Hi, the laser cutter builders we supply keep asking for something they can ship with their machines to load plate. I want a vacuum lifter that hangs on the end customer's own crane and makes its vacuum from shop air. It has to lift 1500 kg on a 4 × 2 m plate, and also handle sheet down to 3 mm, 1 to 2 m wide and 2 to 4 m long, about one every ten minutes. Some of it is part-cut, so the operator must be able to grip where there is still metal. It works indoors, with scale dust and an oil film on the plate. Count on 100 a year.

It's sold in Europe, so think EN 13155: a grip worth twice the load, and a frame that takes twice the load without staying bent. If air or mains fails, the plate stays up for at least five minutes and the operator hears about it. He must see when it's safe to lift, and one knock must never let a plate go. He steers by hand from at least 0.8 m in front of the hook, pulling up to 400 N. Hooks are DIN 15401 up to size 2.5, mostly on 2 t cranes, so keep the lifter under 250 kg. The plate may hang 1 m below the hook at most, and the parking space is 4 × 1.6 m. Air is 4.5 to 6 bar on Euro 7.2 couplings; mains is 230 V on blue 16 A IEC 60309 plugs. Worn parts must change with ordinary spanners.

Works cost should stay under €3,000. We have the usual fabrication shop: welding, press brakes, lathes, machining centres, lasers, saws and a paint line. Our regular suppliers do castings, forgings, extrusions, plastics, rubber, springs, plating and circuit boards.

# The design

**How much suction, and where**

1500 kg is 14.7 kN, so the grip must be worth 29.4 kN at the lowest vacuum at which I still allow a lift. I set that at −75 kPa, which a multistage ejector reaches with margin. A 200 mm cup with a stiff skirt should seal on about a 180 mm circle: 25,450 mm² × 0.075 MPa = 1.9 kN. Sixteen give 30.5 kN.

Eight larger cups would also hold the load. On four arms spread evenly over the same 3.08 m they would leave spans of 1.03 m. With eight arms the widest gap is 790 mm, and sag grows with the fourth power of the span, so 3 mm sheet would sag nearly three times as much. I stay with sixteen, two on each of eight cross-arms.

The cups stand 435 mm either side of the beam, 1,070 mm over their rims. That is too wide for a 1 m sheet, so each arm has a second pair of holes at 245 mm. A 2 m sheet reaches only the inner four arms; every cup has its own ball valve to shut off the rest. For part-cut plate there are four add-on cups on collars. One replaces a working cup, takes its hose, and slides along the outer part of the arm. Left loose on the beam, one forgotten before a lift could fall on someone. So they hang by their collars on two holders of arm tube, welded to the posts. Each is locked by its own knob, and a screw under the holder's end keeps them on even if a knob works loose. The holders add 3.5 kg.

**A beam that stays straight**

Each arm hangs 1.84 kN on the beam. With one plate every ten minutes, setting the arms by hand is quick enough, and motors would eat the cost aim. Each arm has a closed sleeve round the beam that carries the load; a knob only stops it sliding.

The beam is 80 × 80 × 6 tube in S355. Clamped at the portal's posts and left unbraced, it would sag at the outer arm by ΣPa²(3L − a)/6EI = 5.5 mm, with L = 1,180 mm and I = 149 cm⁴. A stiff plate would then load the inner cups. A 100 × 100 × 8 tube would still sag 2 mm and weigh 76 kg. The 80 mm tube weighs 46 kg, and two bent braces, cut 50 × 20 mm from S460N plate, add 20 kg, so I brace it. I estimate that each brace takes 3.6 kN. It bolts to bosses on the top bar and near the beam's end.

The lifting eye is 20 mm plate with a 92 × 136 mm slot for the hook. Its two 22 mm sides see 16.6 kN / 880 mm² = 19 MPa of direct pull; bending in its crown is for the proof test. The arms are 50 × 50 × 3 tube: 920 N at 390 mm from the sleeve gives 46 MPa.

A custom aluminium extrusion would be lighter, but its die would serve only 350 m a year. Stock steel tube, sawn, drilled and welded, suits the volume and the price.

**Landing on the plate**

Each cup turns 15° on a ball and rides on a sprung stem with 25 mm of stroke. The spring only presses the cup down, with about 27 to 106 N. In the lift, a washer and locknut on the stem rest on the arm, so the cups hang solidly at one height. The M10 thread sees only 16 MPa from 920 N. Bending when a cup slips matters more, at an estimated 275 MPa, so the stem is turned from 42CrMo4. It runs in a brass bush that drops out below once the cup is off.

The lip is nitrile, for the oil, vulcanised round a laser-cut steel disc. At 2,000 cups a year one mould pays. The ball flanges are turned and the arm blocks milled, both from aluminium bar.

**Keeping the grip, and letting go**

The plate must stay up without air, so I need a reservoir. A separate tank adds cost and mass; the beam, welded shut, holds 45.9 cm² × 3.47 m = 16 L for the price of two end plates and some sealed bosses. When the cups land, their 2.5 L of air brings it from −90 to 16 × 90 / 18.5 = −78 kPa. A check valve shuts off the ejector when air fails.

A solenoid valve between beam and cups would need a safe state in a power cut. I use a hand slide valve on the handle, which needs no supply and stays where it is put. To release, the operator presses a catch and then draws the sleeve 7 mm.

The green lamp lights only when vacuum, air, mains and battery are all good. If vacuum, air or mains fails during a grip, a 95 dB alarm sounds; with a dead battery the lamp stays dark, so no lift may start. The 1.3 Ah battery, fully charged, runs the alarm for about 13 h at 0.1 A.

The handle's rails are solid 20 mm square bar. Half of 400 N at 828 mm, on the section beside the front bolt hole (867 mm³), gives 191 MPa in S355.

The control box sits on the handle. It is folded from 1.5 mm stainless sheet, which needs no paint. Filter, regulator and ejector stand outside on its back, so exhaust air stays away from the electrics. Coiled 10 mm hoses join the arms and stretch as they slide, 8 mm hoses serve the cups, and 12 mm hoses run under the rails. The lid's wires pass its hinges in loops.

**Putting it together**

Bosses, end plates, portal, eye and holders are welded up with the beam, which is leak tested and coated. Four arms slide on from each end, before the braces and end stops close the way. Cup units are built on the bench and pushed up through the arms. Then come manifold, handle, box and hoses, and last the add-on cups on their holders. To change a cup, pull off its hose, hold the stem by its 16 mm flats and undo one 16 mm locknut.

**Check against the brief**

- Grip of twice the load: not shown. Evenly shared it is 30.5 / 14.7 = 2.07, but a seal on less than 177 mm, instead of my assumed 180 mm, would miss it. The share of the outer cups on a real 4 × 2 m plate must be worked out and is to be tested; the new cup size must cover both.
- Twice the load without set: to be tested. With every arm right out I estimate 195 MPa in the brace, so 390 MPa at double load. S355 yields at 345 MPa at this thickness and would stay bent, so the braces are made of S460N plate, which yields at 440 MPa; it costs more, and its bends have to be tried. With the arms moderately spread it is 165 MPa, so 330 MPa at double load. These are estimates, so the load test must include the arms right out. The brace bolts carry 17 kN at the rated load, so about 17 × 2 × 195 / 135 = 49 kN at double load with the arms right out. That is the proof load of an M12 screw of class 8.8, so their class and the threads in the S235 bosses must be worked out first. The eye's crown is to be tested too.
- Sheet sizes: the cups fit 1 to 2 m widths and 2 to 4 m lengths. On a 2 m sheet eight cups hold 15.3 kN, good for about 775 kg. Handling 3 mm sheet is to be tested.
- Part-cut plate: to be tested. The sliding arms, the ball valves and the four add-on cups let the operator choose his spots, within the arms' travel.
- Scale dust and oil: filter and nitrile lips provided; grip on oily plate to be tested.
- Five minutes without air: to be tested. A leak of 0.9 L/min of free air would take the system from −75 to −50 kPa in that time, where sixteen cups still hold 20 kN.
- Warning and lamp: not shown. The lamp needs −78 kPa to light and goes out at −75 kPa, but the model's board has only its plugs yet; its circuit must be drawn and each failure tried. Whether the alarm carries in a noisy shop is to be tested.
- One knock: missed. The valve itself needs two actions, but all cups share one circuit, so a blow that breaks the vacuum filter's clear bowl or tears a trunk hose would drop the plate. Alternate cups must go on two separate circuits, each with its own reservoir, check valve, filter, hand valve and vacuum switch, so that either holds the plate alone. Eight of these cups give 15.3 kN, barely more than the plate's 14.7 kN, so the cup size has to be worked out anew, and cost and mass will rise.
- One plate every ten minutes: to be tested. Fatigue of the welds and braces at that pace has still to be worked out.
- Steering: reach met, with the grip 883 mm from the hook line; strength met only for its middle, with 191 MPa if he leans there with 400 N. The handle then gives about 15 mm. Leaning on one end of the grip loads one rail more and is to be tested. If that rail took it all, it would see 382 MPa and stay bent, so the share that the cross bars pass on must be calculated, or the rails made thicker.
- Hook, air and mains connections: met, with a 92 × 136 mm slot for a size 2.5 hook of about 53 × 67 mm, a Euro 7.2 plug and a 16 A IEC 60309 inlet. The vacuum reached on only 4.5 bar, after the losses in filter and regulator, is to be tested.
- Mass under 250 kg: met as drawn. I budgeted 170 kg; the pieces add up to about 197 kg, so the first one must be weighed. The larger cups and the second circuit must fit into the 53 kg that are left.
- Plate within 1 m of the hook: met, 884 mm.
- Parking space: met, 3.56 × 1.44 m with the arms right out.
- Ordinary spanners: met for a complete cup unit, its spring and its bush, and for a new lip and disc on the old ball flange. Socket-head screws there would take a 4 mm hex key, so the flange has hexagon-head M5 screws, which an 8 mm spanner turns. Missed for the battery: the cross-head screws of the lid and hoop must become hexagon-head ones.
- Works cost: not costed. That must be done against the €3,000, second circuit included, before release. The beam as tank, stock tube, hand-set arms and one cup design serve it.

I accept some weak spots. Solid-hung cups make overhang costly: I estimate 1000 kg at 5 m and 400 kg at 6 m. Empty, the lifter hangs about 2° toward the handle.

The model that follows doesn't have the two separate circuits yet, and I won't release the lifter without them.

design.py (build123d, millimetres) builds the pieces and their assembly, and ends with product, the parts list, where each made piece names the folder of its shop programs. Its other words: bodies: what moves as one, the first standing still; joins: how the copies of a body hold; joints: a tree, each at 0 in the pose drawn; springs: their two ends; cables: drawn only; order: each copy with the way it comes from, and how far; show: about six seconds of the product at work; stands: false if it is held, hung or bolted down; mounted: what a wall, door or bench holds; carries: the load of its use; yearly: how many are made in a year; spec: the ratings, loads, sizes and flows of such a product; drives: what moves each axis; tools: tool points with their payload. Part 1 of 3:

FILE: design.py
"""Crane-hung pneumatic vacuum lifter for 1500 kg of plate: sixteen cups on eight sliding arms, and four add-on cups."""

from collections import namedtuple
from math import atan, cos, degrees, pi, radians, sin, sqrt, tan

from build123d import *


Thread = namedtuple("Thread", "d pitch core")
Tube = namedtuple("Tube", "w h wall")  # hollow sections, with corners of twice the wall
M3, M4, M5, M6 = Thread(3, 0.5, 2.5), Thread(4, 0.7, 3.3), Thread(5, 0.8, 4.2), Thread(6, 1, 5)
M10, M12, M12_FINE, M22_FINE = Thread(10, 1.5, 8.5), Thread(12, 1.75, 10.2), Thread(12, 1.5, 10.5), Thread(22, 1, 21)
G18, G14, G12 = Thread(9.73, 0.907, 8.8), Thread(13.16, 1.337, 11.8), Thread(20.96, 1.814, 19)  # ISO 228 G1/8, G1/4, G1/2
CLEAR = {M3: 3.4, M4: 4.5, M5: 5.5, M12: 13}
LOOSE = {M4: 5, M5: 6.6, M6: 7, M12: 14}  # holes that take up the scatter of welding and folding
STUB = {G18: 6, G14: 8, G12: 10}  # length of a fitting's thread
SPANNER = {G18: 13, G14: 17, G12: 24}
DRILL_POINT = 118
RATED_KG = 1500

# Beam and portal
BEAM = Tube(80, 80, 6)
BEAM_LENGTH, BEAM_Z = 3480, 225
BEAM_TOP = BEAM_Z + BEAM.h / 2
END_PLATE, END_PLATE_T, END_PLATE_R = 74, 5, 9
BEAM_CUT = BEAM_LENGTH - 2 * END_PLATE_T
PORTAL_WIDTH, PORTAL_HEIGHT = 720, 460
PORTAL_TOP = BEAM_TOP + PORTAL_HEIGHT
POST_X = (PORTAL_WIDTH - BEAM.w) / 2
VENT_D, VENT_Z = 5, 30
GUSSET_LEG, GUSSET_TOE, GUSSET_SNIPE, GUSSET_T = 82, 4, 10, 8
EYE_WIDTH, EYE_HEIGHT, EYE_T, EYE_FLARE, EYE_TOE = 136, 185, 20, 54, 4
EYE_SLOT_W, EYE_SLOT_H, EYE_SLOT_Z = 92, 136, 91
BRACE_W, BRACE_T, BRACE_R, BRACE_ANGLE = 50, 20, 60, 27
BRACE_START, BRACE_KNEE, BRACE_END, BRACE_HOLE_IN = 295, 435, 1470, 30
BRACE_FOOT = BRACE_KNEE + PORTAL_HEIGHT / tan(radians(BRACE_ANGLE))
BRACE_BOLTS = ((BRACE_START + BRACE_HOLE_IN, PORTAL_TOP), (BRACE_END - BRACE_HOLE_IN, BEAM_TOP))
BOSS_HOLE, BOSS_D, BOSS_LENGTH, BOSS_BEVEL, BOSS_TAP, BOSS_DRILL = 24, 23.8, 32, 2, 20, 25
PORT_D, PORT_HEIGHT, PORT_PILOT, PORT_TAP, PORT_X = 34, 28, 5, 13, 65
STOP_X, STOP_HEAD_D = 1720, 18

# Arms
ARM, SLEEVE = Tube(50, 50, 3), Tube(90, 90, 3.6)
ARM_LENGTH, SLEEVE_LENGTH = 1000, 60
ARM_STATIONS = (395, 800, 1140, 1540)
ARM_X = [-x for x in reversed(ARM_STATIONS)] + list(ARM_STATIONS)
SLEEVE_Z = BEAM_TOP + SLEEVE.wall - SLEEVE.h / 2  # it hangs on the beam; its 2.8 mm of play take up the scatter of both tubes
ARM_TOP = SLEEVE_Z - SLEEVE.h / 2
ARM_BOTTOM = ARM_TOP - ARM.h
CUP_ROW, NARROW_ROW = 435, 245
WELD_NUT_PILOT, WELD_NUT_H, KNOB_STUD, KNOB_D, KNOB_H = 12.5, 8, 18, 32, 20
CAP_T = 3
ARM_STOP_Y = 480  # a screw under each end keeps an add-on collar on the arm
BLOCK, BLOCK_LENGTH, BLOCK_Y, BLOCK_BORE = 30, 116, 115, 8
BLOCK_Z = ARM_TOP + BLOCK / 2
BRANCH_X, PIPE_TAP, PIPE_DRILL = 37, 10.5, 14
BLOCK_SCREWS = ((-12, -9), (12, 9))
RIVET_NUT_D, RIVET_NUT_HEAD, RIVET_NUT_LENGTH, RIVET_NUT_SHANK = 7, 8, 12, 4
TAP_PIVOT, TAP_LENGTH, TAP_HOSE_Z, ARM_CLIP_Y = 16, 46, 104, -170
CLIP_FOOT = 3

# Cups, with heights above the lip
CUP_D, LIP_LAND, LIP_EDGE, CROWN_D, CROWN_FOOT, CROWN_TOP = 200, 4, 2, 148, 20, 32
ROOF_D, ROOF_Z, SKIRT_D, SKIRT_Z = 108, 14, 124, 7
RIBS, RIB_FROM, RIB_TO, RIB_W, RIB_Z, DRAFT = 8, 18, 52, 6, 5, 3
SUPPORTS, SUPPORT_PCD, SUPPORT_D = 4, 60, 10  # left by the mould's pins that press the disc on its seat
DISC_D, DISC_T, DISC_Z, CUSHION_D, CUSHION_PROUD = 140, 10, 20, 16, 1.5
DISC_TOP = DISC_Z + DISC_T
DISC_TAP, DISC_DRILL = 6.3, 7.6
CUP_PORT_R, PORT_SEAT_D, PORT_MOUTH_D = 52, 22, 16
FLANGE_D, FLANGE_T, FLANGE_SEAT_D, HUB_FOOT_D, HUB_TOP_D, FLANGE_HEIGHT = 68, 11, 70, 38, 30, 28
FLANGE_PCD, FLANGE_SCREWS, FLANGE_CLOCK = 52, 4, 45
BALL_D, SOCKET_D, SWIVEL = 25.9, 26, 15
BALL_Z = DISC_TOP + SOCKET_D / 2
NECK_D, SEAT_D, SEAT_T, SEAT_Z = 14, 19, 7, 69
SEAT_FLATS = 16  # for a spanner
STEM_D, STEM_END, STROKE = 11.9, 20, 25
STEM_RUN_OUT = 1.5 * M10.pitch  # the thread ends inside the washer
BUSH_HOLE, BUSH_D, BUSH_BORE, BUSH_FLANGE_D, BUSH_FLANGE_T = 18, 17.95, 12, 24, 3
SPRING_D, SPRING_WIRE, SPRING_COILS, SPRING_FREE = 19, 2, 9, 65
SPRING_FITTED = ARM_BOTTOM - BUSH_FLANGE_T - SEAT_Z
WASHER_D, WASHER_BORE, WASHER_T = 30, 10.5, 2.5  # ISO 7093 M10

# Add-on cups hang on holders at the posts. Once a working cup and its bush are off, one slides onto that arm and takes its hose
ADD_ON_X, ADD_ON_PORT = (-480, -720, 480, 720), (-90, -160, 90, -140)  # on each side the inner one goes on first
GUIDE, COLLAR, COLLAR_LENGTH, GUIDE_LIFT = Tube(40, 60, 3), Tube(60, 60, 3.6), 55, 15  # the collar has the sleeve's 2.8 mm of play
COLLAR_Y, COLLAR_Z = (GUIDE.w + COLLAR.w) / 2, ARM_TOP - ARM.h / 2
GUIDE_BOTTOM = ARM_BOTTOM + GUIDE_LIFT
HOLDER_LENGTH, HOLDER_Z, HOLDER_STOP_IN, HOLDER_STOP_D = 415, 455, 12, 10  # high enough for the cups to swivel above the sleeves
HOLDER_X = (PORTAL_WIDTH + HOLDER_LENGTH) / 2
ADD_ON_Z = HOLDER_Z + ARM.h / 2 - (COLLAR.h / 2 - COLLAR.wall) - COLLAR_Z  # the collar hangs on the holder's top

# Handle
RAIL, RAIL_R = 20, 1  # solid
GRIP, BAR = Tube(20, 20, 2), Tube(40, 20, 2)
RAIL_X, RAIL_FRONT, RAIL_REAR = 220, -897, 188
FOOTING_W, FOOTING_D, FOOTING_H, FOOTING_PROUD, FOOTING_TAP, FOOTING_DRILL = 15, 30, 40, 1, 14, 18
RAIL_BOTTOM = BEAM_TOP + FOOTING_PROUD
RAIL_Z, RAIL_TOP = RAIL_BOTTOM + RAIL / 2, RAIL_BOTTOM + RAIL
RAIL_PITCH, RAIL_HOLES = BEAM.w + FOOTING_D, 4
RAIL_HOLE_Y = [RAIL_PITCH / 2 - k * RAIL_PITCH for k in range(RAIL_HOLES)]
FOOTINGS = [(s * RAIL_X, y) for y in RAIL_HOLE_Y[:2] for s in (-1, 1)]
BAR_LENGTH = 2 * RAIL_X - RAIL
BEARERS, BEARER_Y, VALVE_BAR_Y, GRIP_Y = (BAR, GRIP), (-180, -262), -665, -883
FILTER_W, FILTER_HEAD, BOWL_D, BOWL_H, FILTER_BORE = 40, 24, 34, 76, 7
FILTER_X, FILTER_SCREW_X, FILTER_ACCESS = 15, 13, 8
FILTER_Y = VALVE_BAR_Y - (BAR.w + FILTER_W) / 2
SLIDE_LENGTH, SLIDE_HEX, SLIDER_LENGTH, SLIDER_D, SLIDE_TRAVEL, SLIDE_DIP = 58, 8, 32, 27, 7, 55
SLIDE_PORTS, SLIDE_PORT_D = (20, 32), 5  # to the cups and to the beam
CATCH_AT, CATCH_W, CATCH_SWING = (15, 55), 8, 25
RAIL_CLIP_Y = (-560, -340)

# Push-in fittings: thread, tube, height of the tube's axis or mouth, length of the leg
Fitting = namedtuple("Fitting", "thread tube rise reach")
CUP_ELBOW, TRUNK_ELBOW, TANK_ELBOW = Fitting(G14, 8, 17, 22), Fitting(G14, 10, 17, 24), Fitting(G12, 12, 20, 28)
HAND_ELBOW, TANK_UNION = Fitting(G14, 12, 16, 26), Fitting(G12, 12, 26, 0)
TRUNK_UNION, SENSE_UNION = Fitting(G14, 10, 24, 0), Fitting(G18, 6, 18, 0)
SENSE_TEE, GAUGE_ELBOW = Fitting(G18, 6, 15, 19), Fitting(G14, 6, 19, 19)
COIL_R, COIL_TURNS, FIRST_COIL_TURNS, FIRST_COIL_X = 36, 4, 3, 260

# Check valve and manifold
CHECK_LENGTH = 34
MANIFOLD, MANIFOLD_LENGTH, MANIFOLD_INLET, MANIFOLD_SENSE, MANIFOLD_OUTLET = 40, 104, 20, 52, 80
MANIFOLD_X, MANIFOLD_Y = -53, 88
INLET_TAP, INLET_DRILL, SENSE_TAP = 13, 24, 8.5
MANIFOLD_BOLTS = [(s * 13, 38) for s in (-1, 1)]
BRACKET_REACH, BRACKET_H, BRACKET_T = 100, 50, 6
BRACKET_DROP = MANIFOLD / 2 + BRACKET_T
BRACKET_HOLES = [(x, MANIFOLD_Y + y - BEAM.w / 2) for x, y in MANIFOLD_BOLTS]

# Control box. Its sizes run to the right (u), up from its floor (v) and forward from its back (w)
BOX_W, BOX_H, BOX_D, BOX_Y = 296, 198, 120, -180
SHEET, BEND_R, CORNER_GAP, RELIEF = 1.5, 1.5, 0.2, 1
FOLD = SHEET + BEND_R
LID_LIP, LID_PLAY = 20, 0.8
LID_OVER = SHEET + LID_PLAY
LID_IN = BOX_D - SHEET
LID_SCREW_V, LID_SCREW_W = (40, 158), 108  # screws on the right, hinges on the left
HINGE_D, HINGE_HALF, HINGE_PIN, HINGE_GAP, LID_SWING = 8, 20, 4, 0.5, 210
HINGE_U, HINGE_W = -BOX_W / 2 - LID_OVER - HINGE_GAP - HINGE_D / 2, BOX_D - LID_LIP
GASKET_W, GASKET_T, GASKET_SQUEEZE, LID_LIFT = 6, 3, 1, 0.5
FOOT_SCREWS, FOOT_ACCESS = [(u, w) for u in (-132, 132) for w in (11, BOX_Y - BEARER_Y[1])], 10
CLINCH = {M3: (4.2, 6.3, 1.5), M4: (5.4, 7.9, 2), M5: (6.4, 8.7, 2)}  # hole, body, height
STANDOFF = {M3: (4.2, 10), M4: (7.1, 8)}  # hole, length
RED_AT, GREEN_AT, PILOT_HOLE, PILOT_DEPTH = (-50, 176), (64, 176), 22.3, 44  # IEC 60947-5-1 22 mm holes
GAUGE_AT, GAUGE_D, GAUGE_DEPTH, GAUGE_FLANGE, GAUGE_PCD, GAUGE_HOLE = (0, 95), 66, 28, 82, 75, 26
GAUGE_DIAL, GAUGE_STEM, GAUGE_SWEEP, GAUGE_TICKS = 19, 8, 270, 11
SWITCH_AT, SWITCH_PLATE, SWITCH_PLATE_T, SWITCH_SCREWS, SWITCH_HOLE = (86, 95), 70, 7, 54, 12
SWITCH_BODY, SWITCH_DEPTH, SWITCH_FLANGE_T, SWITCH_POLES, SWITCH_DECKS = 46, 48, 8, (-10, 10), (38, 20)
INLET_U, INLET_W, INLET_FLANGE, INLET_FLANGE_T, INLET_SCREWS, INLET_HOLE = -92, 61, 72, 4, 56, 46
INLET_D, INLET_HEIGHT, INLET_HINGE, INLET_DEPTH = 62, 38, 37, 28
SHROUD_D, SHROUD_BORE, SHROUD_KEY, INLET_PIN_PCD, INLET_PINS = 43.5, 38, 4, 17.5, (7, 5, 5)  # IEC 60309-2, 16 A, 2P+E
INLET_POLES = {"L": (-10, -6), "N": (10, -6), "PE": (0, 11)}

# Inside the box
PLATE_W, PLATE_H, PLATE_T, PLATE_V, PLATE_R = 266, 110, 2, 133, 4
PLATE_BACK = STANDOFF[M4][1]
PLATE_FACE = PLATE_BACK + PLATE_T
PLATE_SCREWS = [(u, v) for u in (-126, 126) for v in (86, 180)]
SUPPLY_AT, SUPPLY_SIZE, SUPPLY_EARS = (-84, 116), (56, 50, 28), ((-33, 0), (33, 0))
SUPPLY_POLES = {"PE": (-20, 1), "N": (6, 1), "L": (18, 1), "-": (8, -1), "+": (18, -1)}
FUSE_AT, BATTERY_FUSE_AT, FUSE_SIZE, FUSE_EARS, FUSE_POLE = (-23, 162), (78, 92), (36, 14, 28), ((-23, 0), (23, 0)), 12
SENSOR_AT, SENSOR_SIZE, SENSOR_EARS = (-22, 101), (22, 40, 24), ((-16, 10), (16, -10))
BOARD_AT, BOARD_W, BOARD_H, BOARD_T, BOARD_R, BOARD_HOLE = (64, 143), 110, 70, 1.6, 2, 3.2
BOARD_BACK = PLATE_BACK + STANDOFF[M3][1]
BOARD_SCREWS = [(u, v) for u in (-50, 50) for v in (-30, 30)]
PLUG_PITCH, PLUG_H = 2.5, 10  # JST XH
Plug = namedtuple("Plug", "x y ways")  # no two have the same number of ways, so that none can be swapped
PLUGS = {"Supply": Plug(-38, -29, 2), "Ejector": Plug(-22, -29, 3), "Lamp": Plug(7, 29, 4), "Vacuum": Plug(-2, -29, 5), "Battery": Plug(24, -29, 6)}
BATTERY_U, BATTERY_W, BATTERY_SIZE, BATTERY_POLE, BATTERY_TAB = -74, 50, (97, 43, 52), (40, 16), 6
HOOP_W, HOOP_T, HOOP_FOOT, HOOP_TAB, HOOP_PLAY, PAD_T, PAD_SQUEEZE = 20, 2, 19, 20, 0.8, 6, 2
HOOP_HALF, HOOP_ACROSS = (size / 2 + HOOP_PLAY + HOOP_T for size in BATTERY_SIZE[:2])
HOOP_HEIGHT = BATTERY_SIZE[2] + PAD_T - PAD_SQUEEZE + HOOP_T
HOOP_SCREW = HOOP_HALF + 12
SENSE_AT, SENSE_HOLE = (-68, SENSOR_AT[1] - SENSOR_SIZE[1] / 2 - SENSE_TEE.rise), 11
GLAND_AT, GLAND_HOLE = (110, 30), 12.3
BOX_STUDS_AT, LID_STUD_AT, STUD_LENGTH, STUD_COLLAR = ((142, 60), (104, 60)), (-100, 104), 12, 1
LUG_T, LUG_REACH = 0.8, 18
LUG_PLACES = ((0, 0, 0), (1, 0, 120), (1, 1, 300), (2, 0, 0))  # stud, layer, turn; the mains earth has a stud of its own
LOOPS, LOOP_PITCH, LOOP_V, LOOP_RISE = 8, 3, 62, 8  # the loops in which the wires pass the hinges, a clamp at each end
WALL_CLAMP, LID_CLAMP_U, CLAMP_V, CLAMP_W = 89, -122, 124, 10
GAUGE_LOOP_OUT, GAUGE_LOOP_V = 38, 12  # the gauge's hose lies in a loop that lets the lid swing right open

# The air side stands outside, on the box's back
AIR_FILTER_AT, AIR_ELBOW_RISE, AIR_ELBOW_REACH, REGULATOR_LENGTH = (58, 150), 15, 18, 38
EJECTOR_AT, EJECTOR_SIZE, EJECTOR_SCREWS, EJECTOR_AXIS, EJECTOR_COLLET = (-75, 30), (130, 34, 46), (-22, 45), 20, 12
EJECTOR_SWITCH, AIR_SWITCH_LENGTH, EJECTOR_COIL, COIL_SIZE = -35, 36, -50, (22, 26, 24)

BOX = Plane((0, BOX_Y, RAIL_TOP), (1, 0, 0), (0, -1, 0))
STANDING, HANGING = (Align.CENTER, Align.CENTER, Align.MIN), (Align.CENTER, Align.CENTER, Align.MAX)
X, Y, Z = Vector(1, 0, 0), Vector(0, 1, 0), Vector(0, 0, 1)


# Features

def facing(origin, way, side=None):
    """A plane at origin that looks along way."""
    return Plane(origin, side or (Y if abs(Vector(way).X) > 0.5 else X), way)


def turned(*profile, on=Plane.XY, mode=Mode.ADD):
    """Revolves a half section of (radius, height) points about the plane's normal."""
    with BuildSketch(Plane(on.origin, on.x_dir, -on.y_dir)) as half:
        Polygon(*profile, align=None)
    revolve(half.sketch, Axis(on.origin, on.z_dir), mode=mode)


def rod(d, start, end, on=Plane.XY, mode=Mode.ADD):
    with BuildSketch(on.offset(start)) as circle:
        Circle(d / 2)
    extrude(circle.sketch, end - start, mode=mode)


def bore(d, start, end, on=Plane.XY):
    rod(d, start, end, on, Mode.SUBTRACT)


def hexagon(across, start, end, on=Plane.XY):
    with BuildSketch(on.offset(start)) as flats:
        RegularPolygon(across / 2, 6, major_radius=False)
    extrude(flats.sketch, end - start)


def drilled(on, d, depth):
    point = d / 2 / tan(radians(DRILL_POINT / 2))
    turned((0, 0), (0, -depth - point), (d / 2, -depth), (d / 2, 0), on=on, mode=Mode.SUBTRACT)


def tapped(on, thread, depth, drill_depth):
    drilled(on, thread.core, drill_depth)
    bore(thread.d, -depth, 0, on)


def hollow_section(tube, length, on=Plane.YZ):
    with BuildSketch(on) as section:
        RectangleRounded(tube.w, tube.h, 2 * tube.wall)
        RectangleRounded(tube.w - 2 * tube.wall, tube.h - 2 * tube.wall, tube.wall, mode=Mode.SUBTRACT)
    extrude(section.sketch, length / 2, both=True)


def rounded_block(width, depth, start, end, radius, at=(0, 0)):
    with BuildSketch(Plane.XY.offset(start)) as outline, Locations(at):
        RectangleRounded(width, depth, radius)
    extrude(outline.sketch, end - start)


def holes(d, places, start, end):
    for place in places:
        bore(d, start, end, facing(place, Z))


def square(pitch, about=(0, 0)):
    return [(about[0] + i * pitch / 2, about[1] + k * pitch / 2) for i in (-1, 1) for k in (-1, 1)]


def circle_of(d, count, first, about=(0, 0)):
    return [(about[0] + d / 2 * cos(a), about[1] + d / 2 * sin(a)) for a in (radians(first + k * 360 / count) for k in range(count))]


def shifted(places, by):
    return [(u + by[0], v + by[1]) for u, v in places]


# Frame

BEAM_BOSSES = [facing((x, BEAM.w / 2, 0), Y) for x in (-STOP_X, STOP_X, MANIFOLD_X)]  # stop screws, bracket
BRACE_SEATS = [facing((s * BRACE_BOLTS[1][0], 0, up * BEAM.h / 2), up * Z) for up in (1, -1) for s in (-1, 1)]  # top wall, bottom wall
BEAM_PORTS = [facing((PORT_X, 0, BEAM.h / 2), Z), facing((PORT_X, -BEAM.w / 2, 0), -Y), facing((PORT_X, 0, -BEAM.h / 2), -Z)]  # suction, outlet, drain
TOP_BAR_BOSSES = [facing((s * BRACE_BOLTS[0][0], 0, BEAM.h / 2), Z) for s in (-1, 1)]
POST_VENT = facing((BEAM.w / 2, 0, VENT_Z), X)


def make_beam():
    """Welded shut, it is the vacuum reservoir: 16 litres."""
    with BuildPart() as beam:
        hollow_section(BEAM, BEAM_CUT)
        for seat in BEAM_BOSSES + BRACE_SEATS + BEAM_PORTS:
            bore(BOSS_HOLE, -BEAM.wall, 0, seat)
    return beam.part


def make_end_plate():
    with BuildPart() as plate:
        rounded_block(END_PLATE, END_PLATE, 0, END_PLATE_T, END_PLATE_R)
    return plate.part


def blind_boss(length):
    """Welded in its chamfer and dressed flush, so that the beam stays tight and the sleeves pass over it."""
    with BuildPart() as boss:
        Cylinder(BOSS_D / 2, length, align=HANGING)
        chamfer(boss.edges().filter_by(GeomType.CIRCLE), BOSS_BEVEL)
        tapped(Plane.XY, M12, BOSS_TAP, BOSS_DRILL)
    return boss.part


def make_bolt_boss():
    return blind_boss(BOSS_LENGTH)


def make_brace_boss():
    """It runs through the beam, so that both walls share the 17 kN in the brace's bolt."""
    return blind_boss(BEAM.h)


def make_port_boss():
    """Tapped before it is welded on, so that no chip falls into the reservoir; its height keeps the thread from the heat."""
    with BuildPart() as boss:
        Cylinder(PORT_D / 2, PORT_HEIGHT, align=STANDING)
        Cylinder(BOSS_D / 2, PORT_PILOT, align=HANGING)
        rims = boss.edges().filter_by(GeomType.CIRCLE).sort_by(Axis.Z)
        chamfer([rims[0], rims[-1]], 0.5)
        tapped(Plane.XY.offset(PORT_HEIGHT), G12, PORT_TAP, PORT_HEIGHT + PORT_PILOT)  # G1/2
    return boss.part


def make_post():
    with BuildPart() as post:
        hollow_section(BEAM, PORTAL_HEIGHT, Plane.XY.offset(PORTAL_HEIGHT / 2))
        split(bisect_by=Plane((0, 0, PORTAL_HEIGHT - BEAM.h / 2), Y, Z - X), keep=Keep.BOTTOM)
        bore(VENT_D, -BEAM.wall, 0, POST_VENT)
    return post.part


def make_top_bar():
    with BuildPart() as bar:
        hollow_section(BEAM, PORTAL_WIDTH)
        for s in (-1, 1):
            split(bisect_by=Plane((s * POST_X, 0, 0), Y, Z - s * X), keep=Keep.TOP)
        for seat in TOP_BAR_BOSSES:
            bore(BOSS_HOLE, -BEAM.wall, 0, seat)
    return bar.part


def make_gusset():
    with BuildPart() as gusset:
        with BuildSketch():
            Polygon((GUSSET_SNIPE, 0), (GUSSET_LEG, 0), (GUSSET_LEG, GUSSET_TOE), (GUSSET_TOE, GUSSET_LEG), (0, GUSSET_LEG), (0, GUSSET_SNIPE), align=None)
        extrude(amount=GUSSET_T / 2, both=True)
    return gusset.part


def make_lifting_eye():
    """The slot takes a DIN 15401 hook up to size 2.5."""
    half, foot = EYE_WIDTH / 2, EYE_WIDTH / 2 + EYE_FLARE
    with BuildPart() as eye:
        with BuildSketch():
            with BuildLine():
                Polyline((0, 0), (foot, 0), (foot, EYE_TOE))
                RadiusArc((foot, EYE_TOE), (half, EYE_TOE + EYE_FLARE), EYE_FLARE)
                Line((half, EYE_TOE + EYE_FLARE), (half, EYE_HEIGHT - half))
                RadiusArc((half, EYE_HEIGHT - half), (0, EYE_HEIGHT), -half)
                mirror(about=Plane.YZ)
            make_face()
            with Locations((0, EYE_SLOT_Z)):
                SlotOverall(EYE_SLOT_H, EYE_SLOT_W, rotation=90, mode=Mode.SUBTRACT)
        extrude(amount=EYE_T / 2, both=True)
    return eye.part


def make_brace():
    """At the rated load it carries 3.6 kN of the beam's end, with 135 MPa beside the foot's hole; with the arms spread, 4.6 kN and 165 MPa,
    and 195 MPa with them right out. S460N yields at 440 MPa, so twice the load leaves no set. The beam and the portal stay under 65 MPa. Its holes are spotted through onto the frame's bosses."""
    with BuildPart() as brace:
        with BuildLine(Plane.XZ) as path:
            FilletPolyline((BRACE_START, PORTAL_HEIGHT), (BRACE_KNEE, PORTAL_HEIGHT), (BRACE_FOOT, 0), (BRACE_END, 0), radius=BRACE_R)
        with BuildSketch(Plane.YZ.offset(BRACE_END)):
            Rectangle(BRACE_W, BRACE_T)
        sweep(path=path.wire())
        with Locations([(x, 0, z - BEAM_TOP) for x, z in BRACE_BOLTS]):
            Hole(CLEAR[M12] / 2, BRACE_T)
    return brace.part


# Arms

ARM_STOPS = [facing((0, s * ARM_STOP_Y, -ARM.h / 2), -Z) for s in (-1, 1)]


def make_arm():
    with BuildPart() as arm:
        hollow_section(ARM, ARM_LENGTH, Plane.XZ)
        with Locations([(0, s * y) for y in (CUP_ROW, NARROW_ROW) for s in (-1, 1)]):
            Hole(BUSH_HOLE / 2)
        with Locations([(x, BLOCK_Y + y, ARM.h / 2) for x, y in BLOCK_SCREWS]):
            CounterSinkHole(RIVET_NUT_D / 2, RIVET_NUT_HEAD / 2, 2 * ARM.wall, 90)
        for seat in ARM_STOPS:
            bore(M6.d, -ARM.wall, 0, seat)
    return arm.part


def make_sleeve():
    with BuildPart() as sleeve:
        hollow_section(SLEEVE, SLEEVE_LENGTH)
        bore(WELD_NUT_PILOT, 0, SLEEVE.w / 2, Plane.XZ)
    return sleeve.part


def make_arm_block():
    """The trunk hoses end at its gallery, and a ball valve for each cup hangs under it; all ports G1/4."""
    with BuildPart() as block:
        Box(BLOCK_LENGTH, BLOCK, BLOCK)
        bore(BLOCK_BORE, -BLOCK_LENGTH / 2, BLOCK_LENGTH / 2, Plane.YZ)
        for s in (-1, 1):
            tapped(facing((s * BLOCK_LENGTH / 2, 0, 0), s * X), G14, PIPE_TAP, PIPE_DRILL)
            tapped(facing((s * BRANCH_X, 0, -BLOCK / 2), -Z), G14, PIPE_TAP, PIPE_DRILL)
        with Locations(*BLOCK_SCREWS):
            Hole(CLEAR[M5] / 2)
    return block.part


MANIFOLD_PORTS = {"inlet": facing((MANIFOLD / 2, MANIFOLD_INLET, 0), X), "sense": facing((0, MANIFOLD_SENSE, MANIFOLD / 2), Z),
                  "left": facing((-MANIFOLD / 2, MANIFOLD_OUTLET, 0), -X), "right": facing((MANIFOLD / 2, MANIFOLD_OUTLET, 0), X),
                  "plug": facing((0, MANIFOLD_LENGTH, 0), Y)}


def make_manifold():
    with BuildPart() as manifold:
        Box(MANIFOLD, MANIFOLD_LENGTH, MANIFOLD, align=(Align.CENTER, Align.MIN, Align.CENTER))
        tapped(MANIFOLD_PORTS["inlet"], G12, INLET_TAP, INLET_DRILL)  # G1/2
        tapped(MANIFOLD_PORTS["plug"], G14, PIPE_TAP, MANIFOLD_LENGTH - MANIFOLD_INLET)  # G1/4
        tapped(MANIFOLD_PORTS["sense"], G18, SENSE_TAP, MANIFOLD / 2)  # G1/8
        for side in ("left", "right"):
            tapped(MANIFOLD_PORTS[side], G14, PIPE_TAP, MANIFOLD / 2)  # G1/4
        with Locations(*MANIFOLD_BOLTS):
            Hole(CLEAR[M5] / 2)
    return manifold.part


def make_bracket():
    """A slice of angle that carries the manifold."""
    with BuildPart() as bracket:
        with BuildSketch(Plane.YZ):
            Rectangle(BRACKET_REACH, BRACKET_T, align=Align.MIN)
            Rectangle(BRACKET_T, BRACKET_H, align=Align.MIN)
        extrude(amount=MANIFOLD / 2, both=True)
        bore(LOOSE[M12], 0, BRACKET_T, facing((0, 0, BRACKET_DROP), Y))
        holes(LOOSE[M5], BRACKET_HOLES, 0, BRACKET_T)
    return bracket.part


# Cups

FLANGE_HOLES = circle_of(FLANGE_PCD, FLANGE_SCREWS, FLANGE_CLOCK)
CUP_PORT = facing((CUP_PORT_R, 0, DISC_TOP), Z)


def make_cup_disc():
    with BuildPart() as disc:
        rod(DISC_D, DISC_Z, DISC_TOP)
        Hole(CUSHION_D / 2)
        bore(G14.d, -DISC_T, 0, CUP_PORT)  # G1/4
        for place in FLANGE_HOLES:
            tapped(facing((*place, DISC_TOP), Z), M5, DISC_TAP, DISC_DRILL)
    return disc.part


def make_cup_lip():
    """Vulcanised round the disc. The skirt is a wedge, stiff enough to hand the suction of a 180 mm circle on to the disc.
    Ribs keep thin sheet flat, and the rubber that rises through the disc's centre presses on the ball."""
    lean = tan(radians(DRAFT))
    with BuildPart() as lip:
        turned((0, ROOF_Z), (ROOF_D / 2, ROOF_Z), (SKIRT_D / 2, SKIRT_Z), (CUP_D / 2 - LIP_LAND, 0), (CUP_D / 2, 0), (CUP_D / 2, LIP_EDGE),
               (CROWN_D / 2, CROWN_FOOT), (CROWN_D / 2 - (CROWN_TOP - CROWN_FOOT) * lean, CROWN_TOP), (0, CROWN_TOP))
        fillet(lip.edges().sort_by(Axis.Z)[-1], 1.5)
        with BuildSketch(Plane.XY.offset(ROOF_Z)):
            with PolarLocations((RIB_FROM + RIB_TO) / 2, RIBS, 180 / RIBS):
                SlotOverall(RIB_TO - RIB_FROM, RIB_W)
        extrude(amount=RIB_Z - ROOF_Z, taper=DRAFT)
        rod(DISC_D, DISC_Z, DISC_TOP, mode=Mode.SUBTRACT)
        bore(FLANGE_SEAT_D, DISC_TOP, CROWN_TOP)
        rod(CUSHION_D, DISC_Z, DISC_TOP + CUSHION_PROUD)
        bore(PORT_SEAT_D, 0, CROWN_TOP - DISC_TOP, CUP_PORT)
        bore(PORT_MOUTH_D, SKIRT_Z - DISC_TOP, -DISC_T, CUP_PORT)
        holes(SUPPORT_D, circle_of(SUPPORT_PCD, SUPPORTS, 0), ROOF_Z, DISC_Z)
    return lip.part


def flare_radius(height):
    """The flange's mouth at a height above the ball's centre: the neck meets it at full swivel."""
    return height * tan(radians(SWIVEL)) + NECK_D / 2 / cos(radians(SWIVEL)) + 0.05


def make_ball_flange():
    centre = BALL_Z - DISC_TOP
    rise = FLANGE_HEIGHT - centre
    with BuildPart() as flange:
        turned((0, 0), (FLANGE_D / 2, 0), (FLANGE_D / 2, FLANGE_T - 1), (FLANGE_D / 2 - 1, FLANGE_T), (HUB_FOOT_D / 2, FLANGE_T),
               (HUB_TOP_D / 2, FLANGE_HEIGHT), (0, FLANGE_HEIGHT))
        bore(SOCKET_D, 0, centre)
        with Locations((0, 0, centre)):
            Sphere(SOCKET_D / 2, mode=Mode.SUBTRACT)
            Cone(flare_radius(0), flare_radius(rise), rise, align=STANDING, mode=Mode.SUBTRACT)
        with Locations(*FLANGE_HOLES):
            Hole(CLEAR[M5] / 2)
    return flange.part


def stem_heights(lift=0, longer=0):
    """Spring seat, stroke shoulder, washer's shoulder and top, above the ball's centre."""
    hanger = ARM_TOP + lift + longer - BALL_Z
    return SEAT_Z + lift - BALL_Z, ARM_BOTTOM + lift - BUSH_FLANGE_T - STROKE - BALL_Z, hanger, hanger + STEM_END


def stem(lift=0, longer=0):
    """A spanner on the seat's flats holds it while the locknut, at 15 N m, draws the washer onto its shoulder, which hangs all cups at one height.
    The plain run-out of the thread centres the washer on that shoulder."""
    seat, shoulder, hanger, top = stem_heights(lift, longer)
    with BuildPart() as shaft:
        Sphere(BALL_D / 2)
        rod(NECK_D, 0, shoulder)
        with BuildSketch(Plane.XY.offset(seat)):
            Circle(SEAT_D / 2)
            Rectangle(SEAT_FLATS, SEAT_D, mode=Mode.INTERSECT)
        extrude(amount=-SEAT_T)
        rod(STEM_D, shoulder, hanger)
        rod(M10.d, hanger, top)
        chamfer(shaft.edges().sort_by(Axis.Z)[-1], 1)
    return shaft.part


def make_stem():
    return stem()


def make_long_stem():
    return stem(GUIDE_LIFT, GUIDE.h - ARM.h)


def bush(length):
    """A slip fit: the spring keeps it up on its flange, and it moves with its cup to the narrow row."""
    with BuildPart() as guide:
        Cylinder(BUSH_D / 2, length, align=STANDING)
        Cylinder(BUSH_FLANGE_D / 2, BUSH_FLANGE_T, align=HANGING)
        chamfer(guide.edges().sort_by(Axis.Z)[-1], 0.5)
        Hole(BUSH_BORE / 2)
    return guide.part


def make_guide_bush():
    return bush(ARM.h)


def make_long_bush():
    return bush(GUIDE.h)


def make_spring():
    with BuildPart() as spring:
        Cylinder(SPRING_D / 2, SPRING_FITTED, align=STANDING)
        Hole(SPRING_D / 2 - SPRING_WIRE)
    return spring.part


HOLDER_STOP = facing((HOLDER_LENGTH / 2 - HOLDER_STOP_IN, 0, -ARM.h / 2), -Z)


def make_cup_holder():
    """Arm tube, welded to a post. Two add-on cups hang on it by their collars, and a screw under its end keeps them on."""
    with BuildPart() as holder:
        hollow_section(ARM, HOLDER_LENGTH)
        bore(M6.d, -ARM.wall, 0, HOLDER_STOP)
    return holder.part


def make_collar():
    with BuildPart() as collar:
        hollow_section(COLLAR, COLLAR_LENGTH)
        bore(WELD_NUT_PILOT, -COLLAR.w / 2, 0, Plane.XZ)
    return collar.part


def make_collar_guide():
    with BuildPart() as guide:
        hollow_section(GUIDE, COLLAR_LENGTH)
        Hole(BUSH_HOLE / 2)
    return guide.part


# Handle

def make_rail():
    """Square bar: 400 N on the grip gives 190 MPa at its front bolt. Two of its holes are spare."""
    with BuildPart() as rail:
        with BuildSketch(facing((0, RAIL_FRONT, 0), Y)):
            RectangleRounded(RAIL, RAIL, RAIL_R)
        extrude(amount=RAIL_REAR - RAIL_FRONT)
        with Locations([(0, y) for y in RAIL_HOLE_Y]):
            Hole(LOOSE[M6] / 2)
    return rail.part


def make_handle_footing():
    """Welded to the beam's side, under a rail."""
    with BuildPart() as footing:
        Box(FOOTING_W, FOOTING_D, FOOTING_H, align=HANGING)
        tapped(Plane.XY, M6, FOOTING_TAP, FOOTING_DRILL)
    return footing.part


def make_grip_bar():
    with BuildPart() as bar:
        hollow_section(GRIP, BAR_LENGTH)
        bore(VENT_D, -GRIP.h / 2, 0)
    return bar.part


FILTER_SEATS = [facing((FILTER_X + s * FILTER_SCREW_X, 0, 0), Y) for s in (-1, 1)]


def make_valve_bar():
    """The filter's screws pass its rear wall and bear on the front one."""
    with BuildPart() as bar:
        hollow_section(BAR, BAR_LENGTH)
        for seat in FILTER_SEATS:
            bore(CLEAR[M4], -BAR.w / 2, 0, seat)
            bore(FILTER_ACCESS, 0, BAR.w / 2, seat)
    return bar.part


def bearer_holes(k):
    return [(u, BOX_Y - w - BEARER_Y[k]) for u, w in FOOT_SCREWS[k::2]]


def bearer(k):
    """The box's screws pass its lower wall and bear on the upper one."""
    with BuildPart() as bar:
        hollow_section(BEARERS[k], BAR_LENGTH)
        holes(LOOSE[M5], bearer_holes(k), 0, BEARERS[k].h / 2)
        holes(FOOT_ACCESS, bearer_holes(k), -BEARERS[k].h / 2, 0)
    return bar.part


def make_rear_bearer():
    return bearer(0)


def make_front_bearer():
    return bearer(1)


# Control box

Tray = namedtuple("Tray", "left right bottom top depth sides")  # outer sizes; sides: where its walls stand, in degrees from +x
BOX_TRAY = Tray(-BOX_W / 2, BOX_W / 2, 0, BOX_H, LID_IN - GASKET_T + GASKET_SQUEEZE, (0, 180, 90, 270))
LID_TRAY = Tray(-BOX_W / 2 - LID_OVER, BOX_W / 2 + LID_OVER, LID_LIFT - FOLD, BOX_H + LID_OVER, LID_LIP, (0, 180, 90))


def wall_sizes(tray, side):
    """How far out a wall stands, the ends of its bend, and the ends of its plate, which reaches into the corners."""
    out = {0: tray.right, 90: tray.top, 180: -tray.left, 270: -tray.bottom}
    before, after = (side - 90) % 360, (side + 90) % 360
    short = lambda corner: SHEET + CORNER_GAP if corner in tray.sides else FOLD
    return out[side], (FOLD - out[before], out[after] - FOLD), (short(before) - out[before], out[after] - short(after))


def folded(tray):
    with Locations((tray.left + FOLD, tray.bottom + FOLD)):
        Box(tray.right - tray.left - 2 * FOLD, tray.top - tray.bottom - 2 * FOLD, SHEET, align=Align.MIN)
    for side in tray.sides:
        out, bend, plate = wall_sizes(tray, side)
        across = Plane.XZ.rotated((0, 0, side))
        with BuildSketch(across.offset(-bend[1])) as corner, Locations((out - FOLD, FOLD)):
            Circle(FOLD)
            Circle(BEND_R, mode=Mode.SUBTRACT)
            Rectangle(FOLD, FOLD, align=(Align.MIN, Align.MAX), mode=Mode.INTERSECT)
            with Locations((BEND_R, 0)):
                Rectangle(SHEET, RELIEF, align=Align.MIN)
        extrude(corner.sketch, bend[1] - bend[0], dir=across.z_dir)
        with BuildSketch(across.offset(-plate[1])) as wall, Locations((out - SHEET, FOLD + RELIEF)):
            Rectangle(SHEET, tray.depth - FOLD - RELIEF, align=Align.MIN)
        extrude(wall.sketch, plate[1] - plate[0], dir=across.z_dir)


def on_floor(u, w):
    return facing((u, 0, w), -Y)


def on_roof(u, w):
    return facing((u, BOX_H, w), Y)


def on_side(s, v, w, over=0):
    return facing((s * (BOX_W / 2 + over), v, w), s * X)


FOOT_SEATS = [on_floor(*place) for place in FOOT_SCREWS]
FLOOR_SEATS = [on_floor(BATTERY_U + s * HOOP_SCREW, BATTERY_W) for s in (-1, 1)]
INLET_SEATS = [on_roof(*place) for place in square(INLET_SCREWS, (INLET_U, INLET_W))]
LID_SEATS = [on_side(1, v, LID_SCREW_W) for v in LID_SCREW_V]
BOX_WALL_HOLES = [*((CLINCH[M5][0], seat) for seat in FOOT_SEATS), *((CLEAR[M4], seat) for seat in FLOOR_SEATS),
                  *((CLINCH[M4][0], seat) for seat in INLET_SEATS + LID_SEATS), (INLET_HOLE, on_roof(INLET_U, INLET_W))]
LID_WALL_HOLES = [(LOOSE[M4], on_side(-1, v, BOX_D - LID_SCREW_W, LID_OVER)) for v in LID_SCREW_V]
BACK_SCREWS = shifted([(-x, 0) for x in EJECTOR_SCREWS], EJECTOR_AT) + shifted([(s * FILTER_SCREW_X, 0) for s in (-1, 1)], AIR_FILTER_AT)
GAUGE_SCREWS = circle_of(GAUGE_PCD, 3, 90, GAUGE_AT)
EAR_SCREWS = shifted(SUPPLY_EARS, SUPPLY_AT) + shifted(FUSE_EARS, FUSE_AT) + shifted(FUSE_EARS, BATTERY_FUSE_AT) + shifted(SENSOR_EARS, SENSOR_AT)


def make_box():
    with BuildPart() as box:  # its corners are TIG welded shut, and are drawn as folded
        folded(BOX_TRAY)
        for d, seat in BOX_WALL_HOLES:
            bore(d, -SHEET, 0, seat)
        holes(STANDOFF[M4][0], PLATE_SCREWS, 0, SHEET)
        for d, places in ((CLEAR[M4], BACK_SCREWS), (SENSE_HOLE, [SENSE_AT]), (GLAND_HOLE, [GLAND_AT])):
            holes(d, places, 0, SHEET)
    return box.part


def from_inside(places):
    return [(-u, v) for u, v in places]


def make_lid():
    """Drawn lying on its face."""
    with BuildPart() as lid:
        folded(LID_TRAY)
        for d, seat in LID_WALL_HOLES:
            bore(d, -SHEET, 0, seat)
        for d, places in ((PILOT_HOLE, [RED_AT, GREEN_AT]), (GAUGE_HOLE, [GAUGE_AT]), (CLINCH[M3][0], GAUGE_SCREWS),
                          (SWITCH_HOLE, [SWITCH_AT]), (CLEAR[M3], square(SWITCH_SCREWS, SWITCH_AT))):
            holes(d, from_inside(places), 0, SHEET)
    return lid.part


def make_mounting_plate():
    with BuildPart() as plate:
        rounded_block(PLATE_W, PLATE_H, 0, PLATE_T, PLATE_R, (0, PLATE_V))
        holes(CLEAR[M4], PLATE_SCREWS, 0, PLATE_T)
        holes(STANDOFF[M3][0], shifted(BOARD_SCREWS, BOARD_AT), 0, PLATE_T)
        holes(CLINCH[M3][0], EAR_SCREWS, 0, PLATE_T)
    return plate.part


def make_battery_hoop():
    web, foot, top = HOOP_HALF - HOOP_T / 2, HOOP_T / 2, HOOP_HEIGHT - HOOP_T / 2
    tip, side, low = HOOP_HALF + HOOP_FOOT, HOOP_ACROSS - HOOP_T / 2, HOOP_HEIGHT - HOOP_TAB
    with BuildPart() as hoop:
        with BuildLine(Plane.XZ) as path:
            FilletPolyline((-tip, foot), (-web, foot), (-web, top), (web, top), (web, foot), (tip, foot), radius=1.5 * HOOP_T)
        with BuildSketch(facing((-tip, 0, foot), X)):
            Rectangle(HOOP_W, HOOP_T)
        sweep(path=path.wire())
        with BuildLine(Plane.YZ) as tabs:
            FilletPolyline((-side, low), (-side, top), (side, top), (side, low), radius=1.5 * HOOP_T)
        with BuildSketch(facing((0, -side, low), Z)):
            Rectangle(HOOP_W, HOOP_T)
        sweep(path=tabs.wire())
        with Locations([(s * HOOP_SCREW, 0) for s in (-1, 1)]):
            Hole(CLINCH[M4][0] / 2, HOOP_T)
    return hoop.part


def make_board():
    with BuildPart() as board:
        rounded_block(BOARD_W, BOARD_H, 0, BOARD_T, BOARD_R)
        with Locations(*BOARD_SCREWS):
            Hole(BOARD_HOLE / 2)
    return board.part


# Bought fasteners

def cap_screw(thread, length, head_d, head_h, key):  # ISO 4762
    with BuildPart() as screw:
        Cylinder(head_d / 2, head_h, align=STANDING)
        Cylinder(thread.d / 2, length, align=HANGING)
        rims = screw.edges().filter_by(GeomType.CIRCLE).sort_by(Axis.Z)
        chamfer([rims[0], rims[-1]], thread.d / 12)
        with BuildSketch(Plane.XY.offset(head_h)):
            RegularPolygon(key / 2, 6, major_radius=False)
        extrude(amount=-0.55 * head_h, mode=Mode.SUBTRACT)
    return screw.part


def hex_screw(thread, length, across, head_h):  # ISO 4017
    with BuildPart() as screw:
        hexagon(across, 0, head_h)
        rod(thread.d, -length, 0)
    return screw.part


def pan_screw(thread, length, head_d, head_h):  # ISO 7045
    with BuildPart() as screw:
        Cylinder(head_d / 2, head_h, align=STANDING)
        fillet(screw.edges().sort_by(Axis.Z)[-1], head_h / 2)
        Cylinder(thread.d / 2, length, align=HANGING)
        with BuildSketch(Plane.XY.offset(head_h)):
            for turn in (0, 90):
                Rectangle(thread.d, thread.d / 5, rotation=turn)
        extrude(amount=-head_h / 2, mode=Mode.SUBTRACT)
    return screw.part


def ring(d, bore_d, start, end):
    with BuildPart() as part:
        rod(d, start, end)
        Hole(bore_d / 2)
    return part.part


def nut(thread, across, height):
    with BuildPart() as part:
        hexagon(across, 0, height)
        Hole(thread.d / 2)
    return part.part


def locknut(thread, across, flats, height):  # ISO 10511
    with BuildPart() as part:
        hexagon(across, 0, flats)
        turned((0, flats), (0.47 * across, flats), (0.4 * across, height), (0, height))
        Hole(thread.d / 2)
    return part.part


def make_rivet_nut():
    with BuildPart() as part:  # it bulges under the arm's wall when it is set, and is drawn as sold
        turned((0, 0), (0, -RIVET_NUT_LENGTH), (RIVET_NUT_D / 2, -RIVET_NUT_LENGTH), (RIVET_NUT_D / 2, (RIVET_NUT_D - RIVET_NUT_HEAD) / 2), (RIVET_NUT_HEAD / 2, 0))
        Hole(M5.d / 2)
        bore(CLEAR[M5], -RIVET_NUT_SHANK, 0)
    return part.part


def make_weld_nut():  # DIN 929 M10
    with BuildPart() as part:
        hexagon(17, 0, WELD_NUT_H)
        rod(WELD_NUT_PILOT - 0.1, -1, 0)
        Hole(M10.d / 2)
    return part.part


def clinch_nut(thread):
    shank, body, height = CLINCH[thread]
    with BuildPart() as part:
        rod(body, 0, height)
        rod(shank, -0.9, 0)
        Hole(thread.d / 2)
    return part.part


def star_grip(d, height):
    rod(0.55 * d, 0, height / 2)
    with BuildSketch(Plane.XY.offset(0.45 * height)) as star:
        Circle(d / 2)
        with PolarLocations(0.58 * d, 7):
            Circle(0.15 * d, mode=Mode.SUBTRACT)
        fillet(star.vertices(), d / 16)
    extrude(star.sketch, 0.55 * height)


def make_lock_knob():  # DIN 6336; the origin is the tip
    with BuildPart() as knob:
        with BuildPart(mode=Mode.PRIVATE) as grip:
            star_grip(KNOB_D, KNOB_H)
        with Locations((0, 0, KNOB_STUD)):
            add(grip.part)
        turned((0, 0), (M10.d / 2 - 1, 0), (M10.d / 2, 1), (M10.d / 2, KNOB_STUD), (0, KNOB_STUD))
    return knob.part


def make_arm_cap():
    with BuildPart() as cap:
        rounded_block(ARM.w, ARM.h, 0, CAP_T, 2 * ARM.wall)
        with BuildSketch():  # its ribs, which the tube bends over, are drawn as a plain wall
            RectangleRounded(ARM.w - 2 * ARM.wall, ARM.h - 2 * ARM.wall, ARM.wall)
            RectangleRounded(ARM.w - 2 * ARM.wall - 4, ARM.h - 2 * ARM.wall - 4, 1, mode=Mode.SUBTRACT)
        extrude(amount=-12)
    return cap.part


def make_rail_bumper():
    with BuildPart() as bumper:
        rounded_block(RAIL, RAIL, 0, CAP_T, 2)
    return bumper.part


def hose_clip(tube):
    rise = CLIP_FOOT + tube / 2
    with BuildPart() as clip:
        rounded_block(tube + 4, 20, 0, 1.5, 2)
        axis = facing((0, 0, rise), Y)
        rod(tube + 4, -4, 4, axis)
        bore(tube + 0.4, -4, 4, axis)
        with Locations((0, 0, rise)):
            Box(0.75 * tube, 8, tube, align=STANDING, mode=Mode.SUBTRACT)
    return clip.part


def make_wire_clamp():
    """It grips the wires side by side, along y."""
    width = LOOPS * LOOP_PITCH
    with BuildPart() as clamp:
        rounded_block(width + 4, CLAMP_W, 0, LOOP_RISE + 3, 1)
        with Locations((0, 0, LOOP_RISE)):
            Box(width, CLAMP_W, 2.2, mode=Mode.SUBTRACT)
    return clamp.part


def hinge_half(end, reach, side):
    """A barrel about z, with the web that is welded on at x = reach."""
    rod(HINGE_D, 0, end)
    with BuildSketch() as web:
        Polygon((0, side), (reach, side), (reach, side * HINGE_D / 2), (0, side * (HINGE_D / 2 - 1)), align=None)
    extrude(web.sketch, end, dir=Z)


def make_hinge_pin():
    with BuildPart() as half:
        hinge_half(-HINGE_HALF, -BOX_W / 2 - HINGE_U, 1)
        rod(HINGE_PIN, 0, 0.7 * HINGE_HALF)
        chamfer(half.edges().sort_by(Axis.Z)[-1], 0.5)
    return half.part


def make_hinge_socket():
    with BuildPart() as half:
        hinge_half(HINGE_HALF, HINGE_D / 2 + HINGE_GAP, -1)
        bore(HINGE_PIN + 0.2, 0, 0.8 * HINGE_HALF)
    return half.part


def make_lid_gasket():
    with BuildPart() as gasket:
        with BuildSketch():
            Rectangle(BOX_W, BOX_H - LID_LIFT)
            offset(amount=-GASKET_W, mode=Mode.SUBTRACT)
        extrude(amount=-GASKET_T)
    return gasket.part


# Bought air and vacuum parts; a fitting's origin is its seat, with the thread pointing to -z

def male_end(thread, hex_height=6, on=Plane.XY):
    rod(thread.d, -STUB[thread], 0, on)
    hexagon(SPANNER[thread], 0, hex_height, on)


def female_end(thread, on):
    bore(thread.d, -STUB[thread] - 1, 0, on)


def collet(tube, length, on):
    """A push-in socket with its release ring."""
    rod(tube + 6, 0, length - 3, on)
    rod(tube + 3, length - 3, length, on)
    rod(tube + 6, length - 1.5, length, on)


def socket(tube, length, on):
    bore(tube - 2, 0, length, on)
    bore(tube + 0.2, length - 11, length, on)


def push_in(fitting, legs=(1,), female=False):
    """An elbow; a tee with two legs, a straight union with none."""
    with BuildPart() as part:
        if female:
            hexagon(SPANNER[fitting.thread], 0, 11)
        else:
            male_end(fitting.thread)
        ways = [facing((0, 0, fitting.rise), s * X) for s in legs]
        if legs:
            rounded_block(fitting.tube + 7, fitting.tube + 7, 6, fitting.rise + fitting.tube / 2 + 3.5, 3)
        for way, length in [(way, fitting.reach) for way in ways] or [(Plane.XY, fitting.rise)]:
            collet(fitting.tube, length, way)
        for way, length in [(way, fitting.reach) for way in ways] or [(Plane.XY, fitting.rise)]:
            socket(fitting.tube, length, way)
        bore(fitting.tube - 2.5, -STUB[fitting.thread], fitting.rise + bool(legs) * 2)
        if female:
            female_end(fitting.thread, facing((0, 0, 0), -Z))
    return part.part


def pipe_plug(thread):
    with BuildPart() as plug:
        male_end(thread)
    return plug.part


AIR_ELBOW_PORT = facing((AIR_ELBOW_REACH, 0, AIR_ELBOW_RISE), X)


def make_air_elbow():
    with BuildPart() as elbow:
        male_end(G14)
        rounded_block(18, 18, 6, AIR_ELBOW_RISE + 9, 3)
        rod(17, -AIR_ELBOW_REACH, 0, AIR_ELBOW_PORT)
        female_end(G14, AIR_ELBOW_PORT)
        bore(7, -AIR_ELBOW_REACH, 0, AIR_ELBOW_PORT)
        bore(7, -STUB[G14], AIR_ELBOW_RISE + 4)
    return elbow.part


def in_line_unit(thread, length, d, passage):
    """Male below, female above."""
    with BuildPart() as unit:
        male_end(thread, 8)
        rod(d, 8, length)
        female_end(thread, Plane.XY.offset(length))
        Hole(passage / 2)
    return unit.part


def make_air_plug():  # Euro 7.2 quick plug
    with BuildPart() as plug:
        male_end(G14)
        turned((0, 6), (6, 6), (6, 14), (4.7, 15), (4.7, 18), (6, 19), (6, 21), (5, 22), (5, 27), (0, 27))
        Hole(3.6)
    return plug.part


TAP_SPINDLE = facing((0, 0, TAP_PIVOT), X)


def make_tap_body():
    with BuildPart() as body:
        male_end(G14)
        rounded_block(19, 19, 6, 2 * TAP_PIVOT - 6, 4)
        collet(CUP_ELBOW.tube, TAP_LENGTH, Plane.XY)
        bore(12.1, -7, 10, TAP_SPINDLE)
        socket(CUP_ELBOW.tube, TAP_LENGTH + STUB[G14], Plane.XY.offset(-STUB[G14]))
    return body.part


def make_tap_lever():
    with BuildPart() as lever:
        rod(12, -7, 14, TAP_SPINDLE)
        with Locations((10, 0, TAP_PIVOT)):
            Box(8, 5, 20, align=(Align.MIN, Align.CENTER, Align.MIN))
        Hole(3)
    return lever.part


FILTER_PORTS = [facing((s * FILTER_W / 2, 0, 0), s * X) for s in (-1, 1)]  # inlet, outlet
FILTER_EARS = [facing((s * FILTER_SCREW_X, FILTER_W / 2, 0), Y) for s in (-1, 1)]


def make_filter_head():
    """The air runs along +x: in, down into the bowl, through the element, up and out."""
    low, inlet = -FILTER_HEAD / 2, -BOWL_D / 3
    with BuildPart() as head:
        rounded_block(FILTER_W, FILTER_W, low, -low, 3)
        rod(BOWL_D + 4, low - 10, low)
        rod(BOWL_D / 2 - 2, low - 40, low - 10)
        for port, depth in zip(FILTER_PORTS, (FILTER_W / 2 + inlet, FILTER_W / 2)):
            female_end(G14, port)
            bore(FILTER_BORE, -depth, 0, port)
        bore(FILTER_BORE, low - 36, 2)
        holes(FILTER_BORE - 1, [(inlet, 0)], low - 10, 0)
        bore(FILTER_BORE - 1, -BOWL_D / 4, BOWL_D / 4, facing((0, 0, low - 28), Y))
        for ear in FILTER_EARS:
            bore(M4.d, -12, 0, ear)
    return head.part


def make_filter_bowl():
    top, bottom = -FILTER_HEAD / 2 - 10, -FILTER_HEAD / 2 - BOWL_H + 6
    with BuildPart() as bowl:
        for d, floor, mode in ((BOWL_D, bottom, Mode.ADD), (BOWL_D - 5, bottom + 2.5, Mode.SUBTRACT)):
            rod(d, floor + d / 2, top, mode=mode)
            with Locations((0, 0, floor + d / 2)):
                Sphere(d / 2, arc_size2=0, align=HANGING, mode=mode)
        rod(8, bottom - 6, bottom + 1)
    return bowl.part


CATCH_PIN = facing((0, *CATCH_AT), X)

def make_slide_valve():
    """The cups are on its male end and the beam on its female one."""
    with BuildPart() as valve:
        male_end(G14, SLIDE_HEX)
        rod(16, SLIDE_HEX, SLIDE_LENGTH)
        hexagon(19, SLIDE_HEX + SLIDER_LENGTH + SLIDE_TRAVEL, SLIDE_LENGTH)
        for s in (-1, 1):
            rounded_block(2, 12, CATCH_AT[1] - 3, CATCH_AT[1] + 3, 0.5, (s * (CATCH_W / 2 + 1.2), CATCH_AT[0] - 3))
        rod(2.5, -CATCH_W / 2 - 1, CATCH_W / 2 + 1, CATCH_PIN)
        female_end(G14, Plane.XY.offset(SLIDE_LENGTH))
        bore(FILTER_BORE, -STUB[G14], SLIDE_PORTS[0] + 3.5)
        bore(FILTER_BORE, SLIDE_PORTS[1] - 3.5, SLIDE_LENGTH)
        with Locations([facing((0, 0, z), X) for z in SLIDE_PORTS]):
            Hole(SLIDE_PORT_D / 2)
    return valve.part


def make_slider():
    """Next to the filter, its groove joins the cups to the beam; drawn away, it shuts the beam and vents the cups."""
    start, end = SLIDE_PORTS[0] - SLIDE_PORT_D / 2, SLIDE_PORTS[1] + SLIDE_PORT_D / 2
    with BuildPart() as slider:
        rod(SLIDER_D, SLIDE_HEX, SLIDE_HEX + SLIDER_LENGTH)
        chamfer(slider.edges().filter_by(GeomType.CIRCLE), 1)
        Hole(8.05)
        bore(22, start, end)
        bore(20, SLIDE_HEX, start + SLIDE_PORT_D - SLIDE_TRAVEL)
    return slider.part


def make_catch():
    """Its nose props the sleeve at "grip" until a thumb presses its tail."""
    with BuildPart() as catch:
        with BuildSketch(CATCH_PIN.offset(-CATCH_W / 2)):
            Polygon((-5, -14), (-1, -14), (3, -1), (11, 12), (8.5, 14), (-3, 2), align=None)
            Circle(1.3, mode=Mode.SUBTRACT)
        extrude(amount=CATCH_W)
    return catch.part


EJECTOR_PORTS = {"air": facing((-EJECTOR_SIZE[0] / 2, 0, EJECTOR_AXIS), -X), "suction": facing((0, 0, EJECTOR_SIZE[2]), Z),
                 "switch": facing((EJECTOR_SWITCH, EJECTOR_SIZE[1] / 2, EJECTOR_AXIS), Y)}


def make_ejector():
    """Air comes in at -x, passes the solenoid valve, and leaves by the silencer at +x."""
    length, width, height = EJECTOR_SIZE
    with BuildPart() as ejector:
        rounded_block(length, width, 0, height, 3)
        rounded_block(*COIL_SIZE[:2], height, height + COIL_SIZE[2], 3, (EJECTOR_COIL, 0))
        collet(TANK_ELBOW.tube, EJECTOR_COLLET, EJECTOR_PORTS["suction"])
        socket(TANK_ELBOW.tube, EJECTOR_COLLET, EJECTOR_PORTS["suction"])
        bore(9, EJECTOR_AXIS - height, 0, EJECTOR_PORTS["suction"])
        female_end(G14, EJECTOR_PORTS["air"])
        female_end(G18, EJECTOR_PORTS["switch"])
        bore(5, -width / 2, 0, EJECTOR_PORTS["switch"])
        turned((0, -length / 2), (3.5, -length / 2), (3.5, -14), (1, -10), (1, -8), (6, -8), (6, 8), (3, 12), (7, length / 2), (0, length / 2),
               on=facing((0, 0, EJECTOR_AXIS), X), mode=Mode.SUBTRACT)
        holes(M4.d, [(x, 0) for x in EJECTOR_SCREWS], 0, 9)
    return ejector.part


def make_air_switch():
    with BuildPart() as switch:
        male_end(G18, 8)
        rod(22, 8, AIR_SWITCH_LENGTH)
        fillet(switch.edges().sort_by(Axis.Z)[-1], 3)
    return switch.part


def eared(size, ears):
    """A case with two screw ears."""
    rounded_block(size[0], size[1], 0, size[2], 2)
    for ear in ears:
        rounded_block(12, 12, 0, 2, 2, ear)
    holes(CLEAR[M3], ears, 0, 2)


SENSOR_PORT = facing((0, -SENSOR_SIZE[1] / 2, SENSOR_SIZE[2] / 2), -Y)


def make_vacuum_switch():
    """Each of its two contacts has a set-point screw, facing the lid."""
    with BuildPart() as switch:
        eared(SENSOR_SIZE, SENSOR_EARS)
        with Locations([(0, s * SENSOR_SIZE[1] / 5, SENSOR_SIZE[2]) for s in (-1, 1)]):
            Cylinder(2.5, 3, align=STANDING)
            with Locations((0, 0, 1.5)):
                Box(6, 0.8, 1.5, align=STANDING, mode=Mode.SUBTRACT)
        female_end(G18, SENSOR_PORT)
    return switch.part
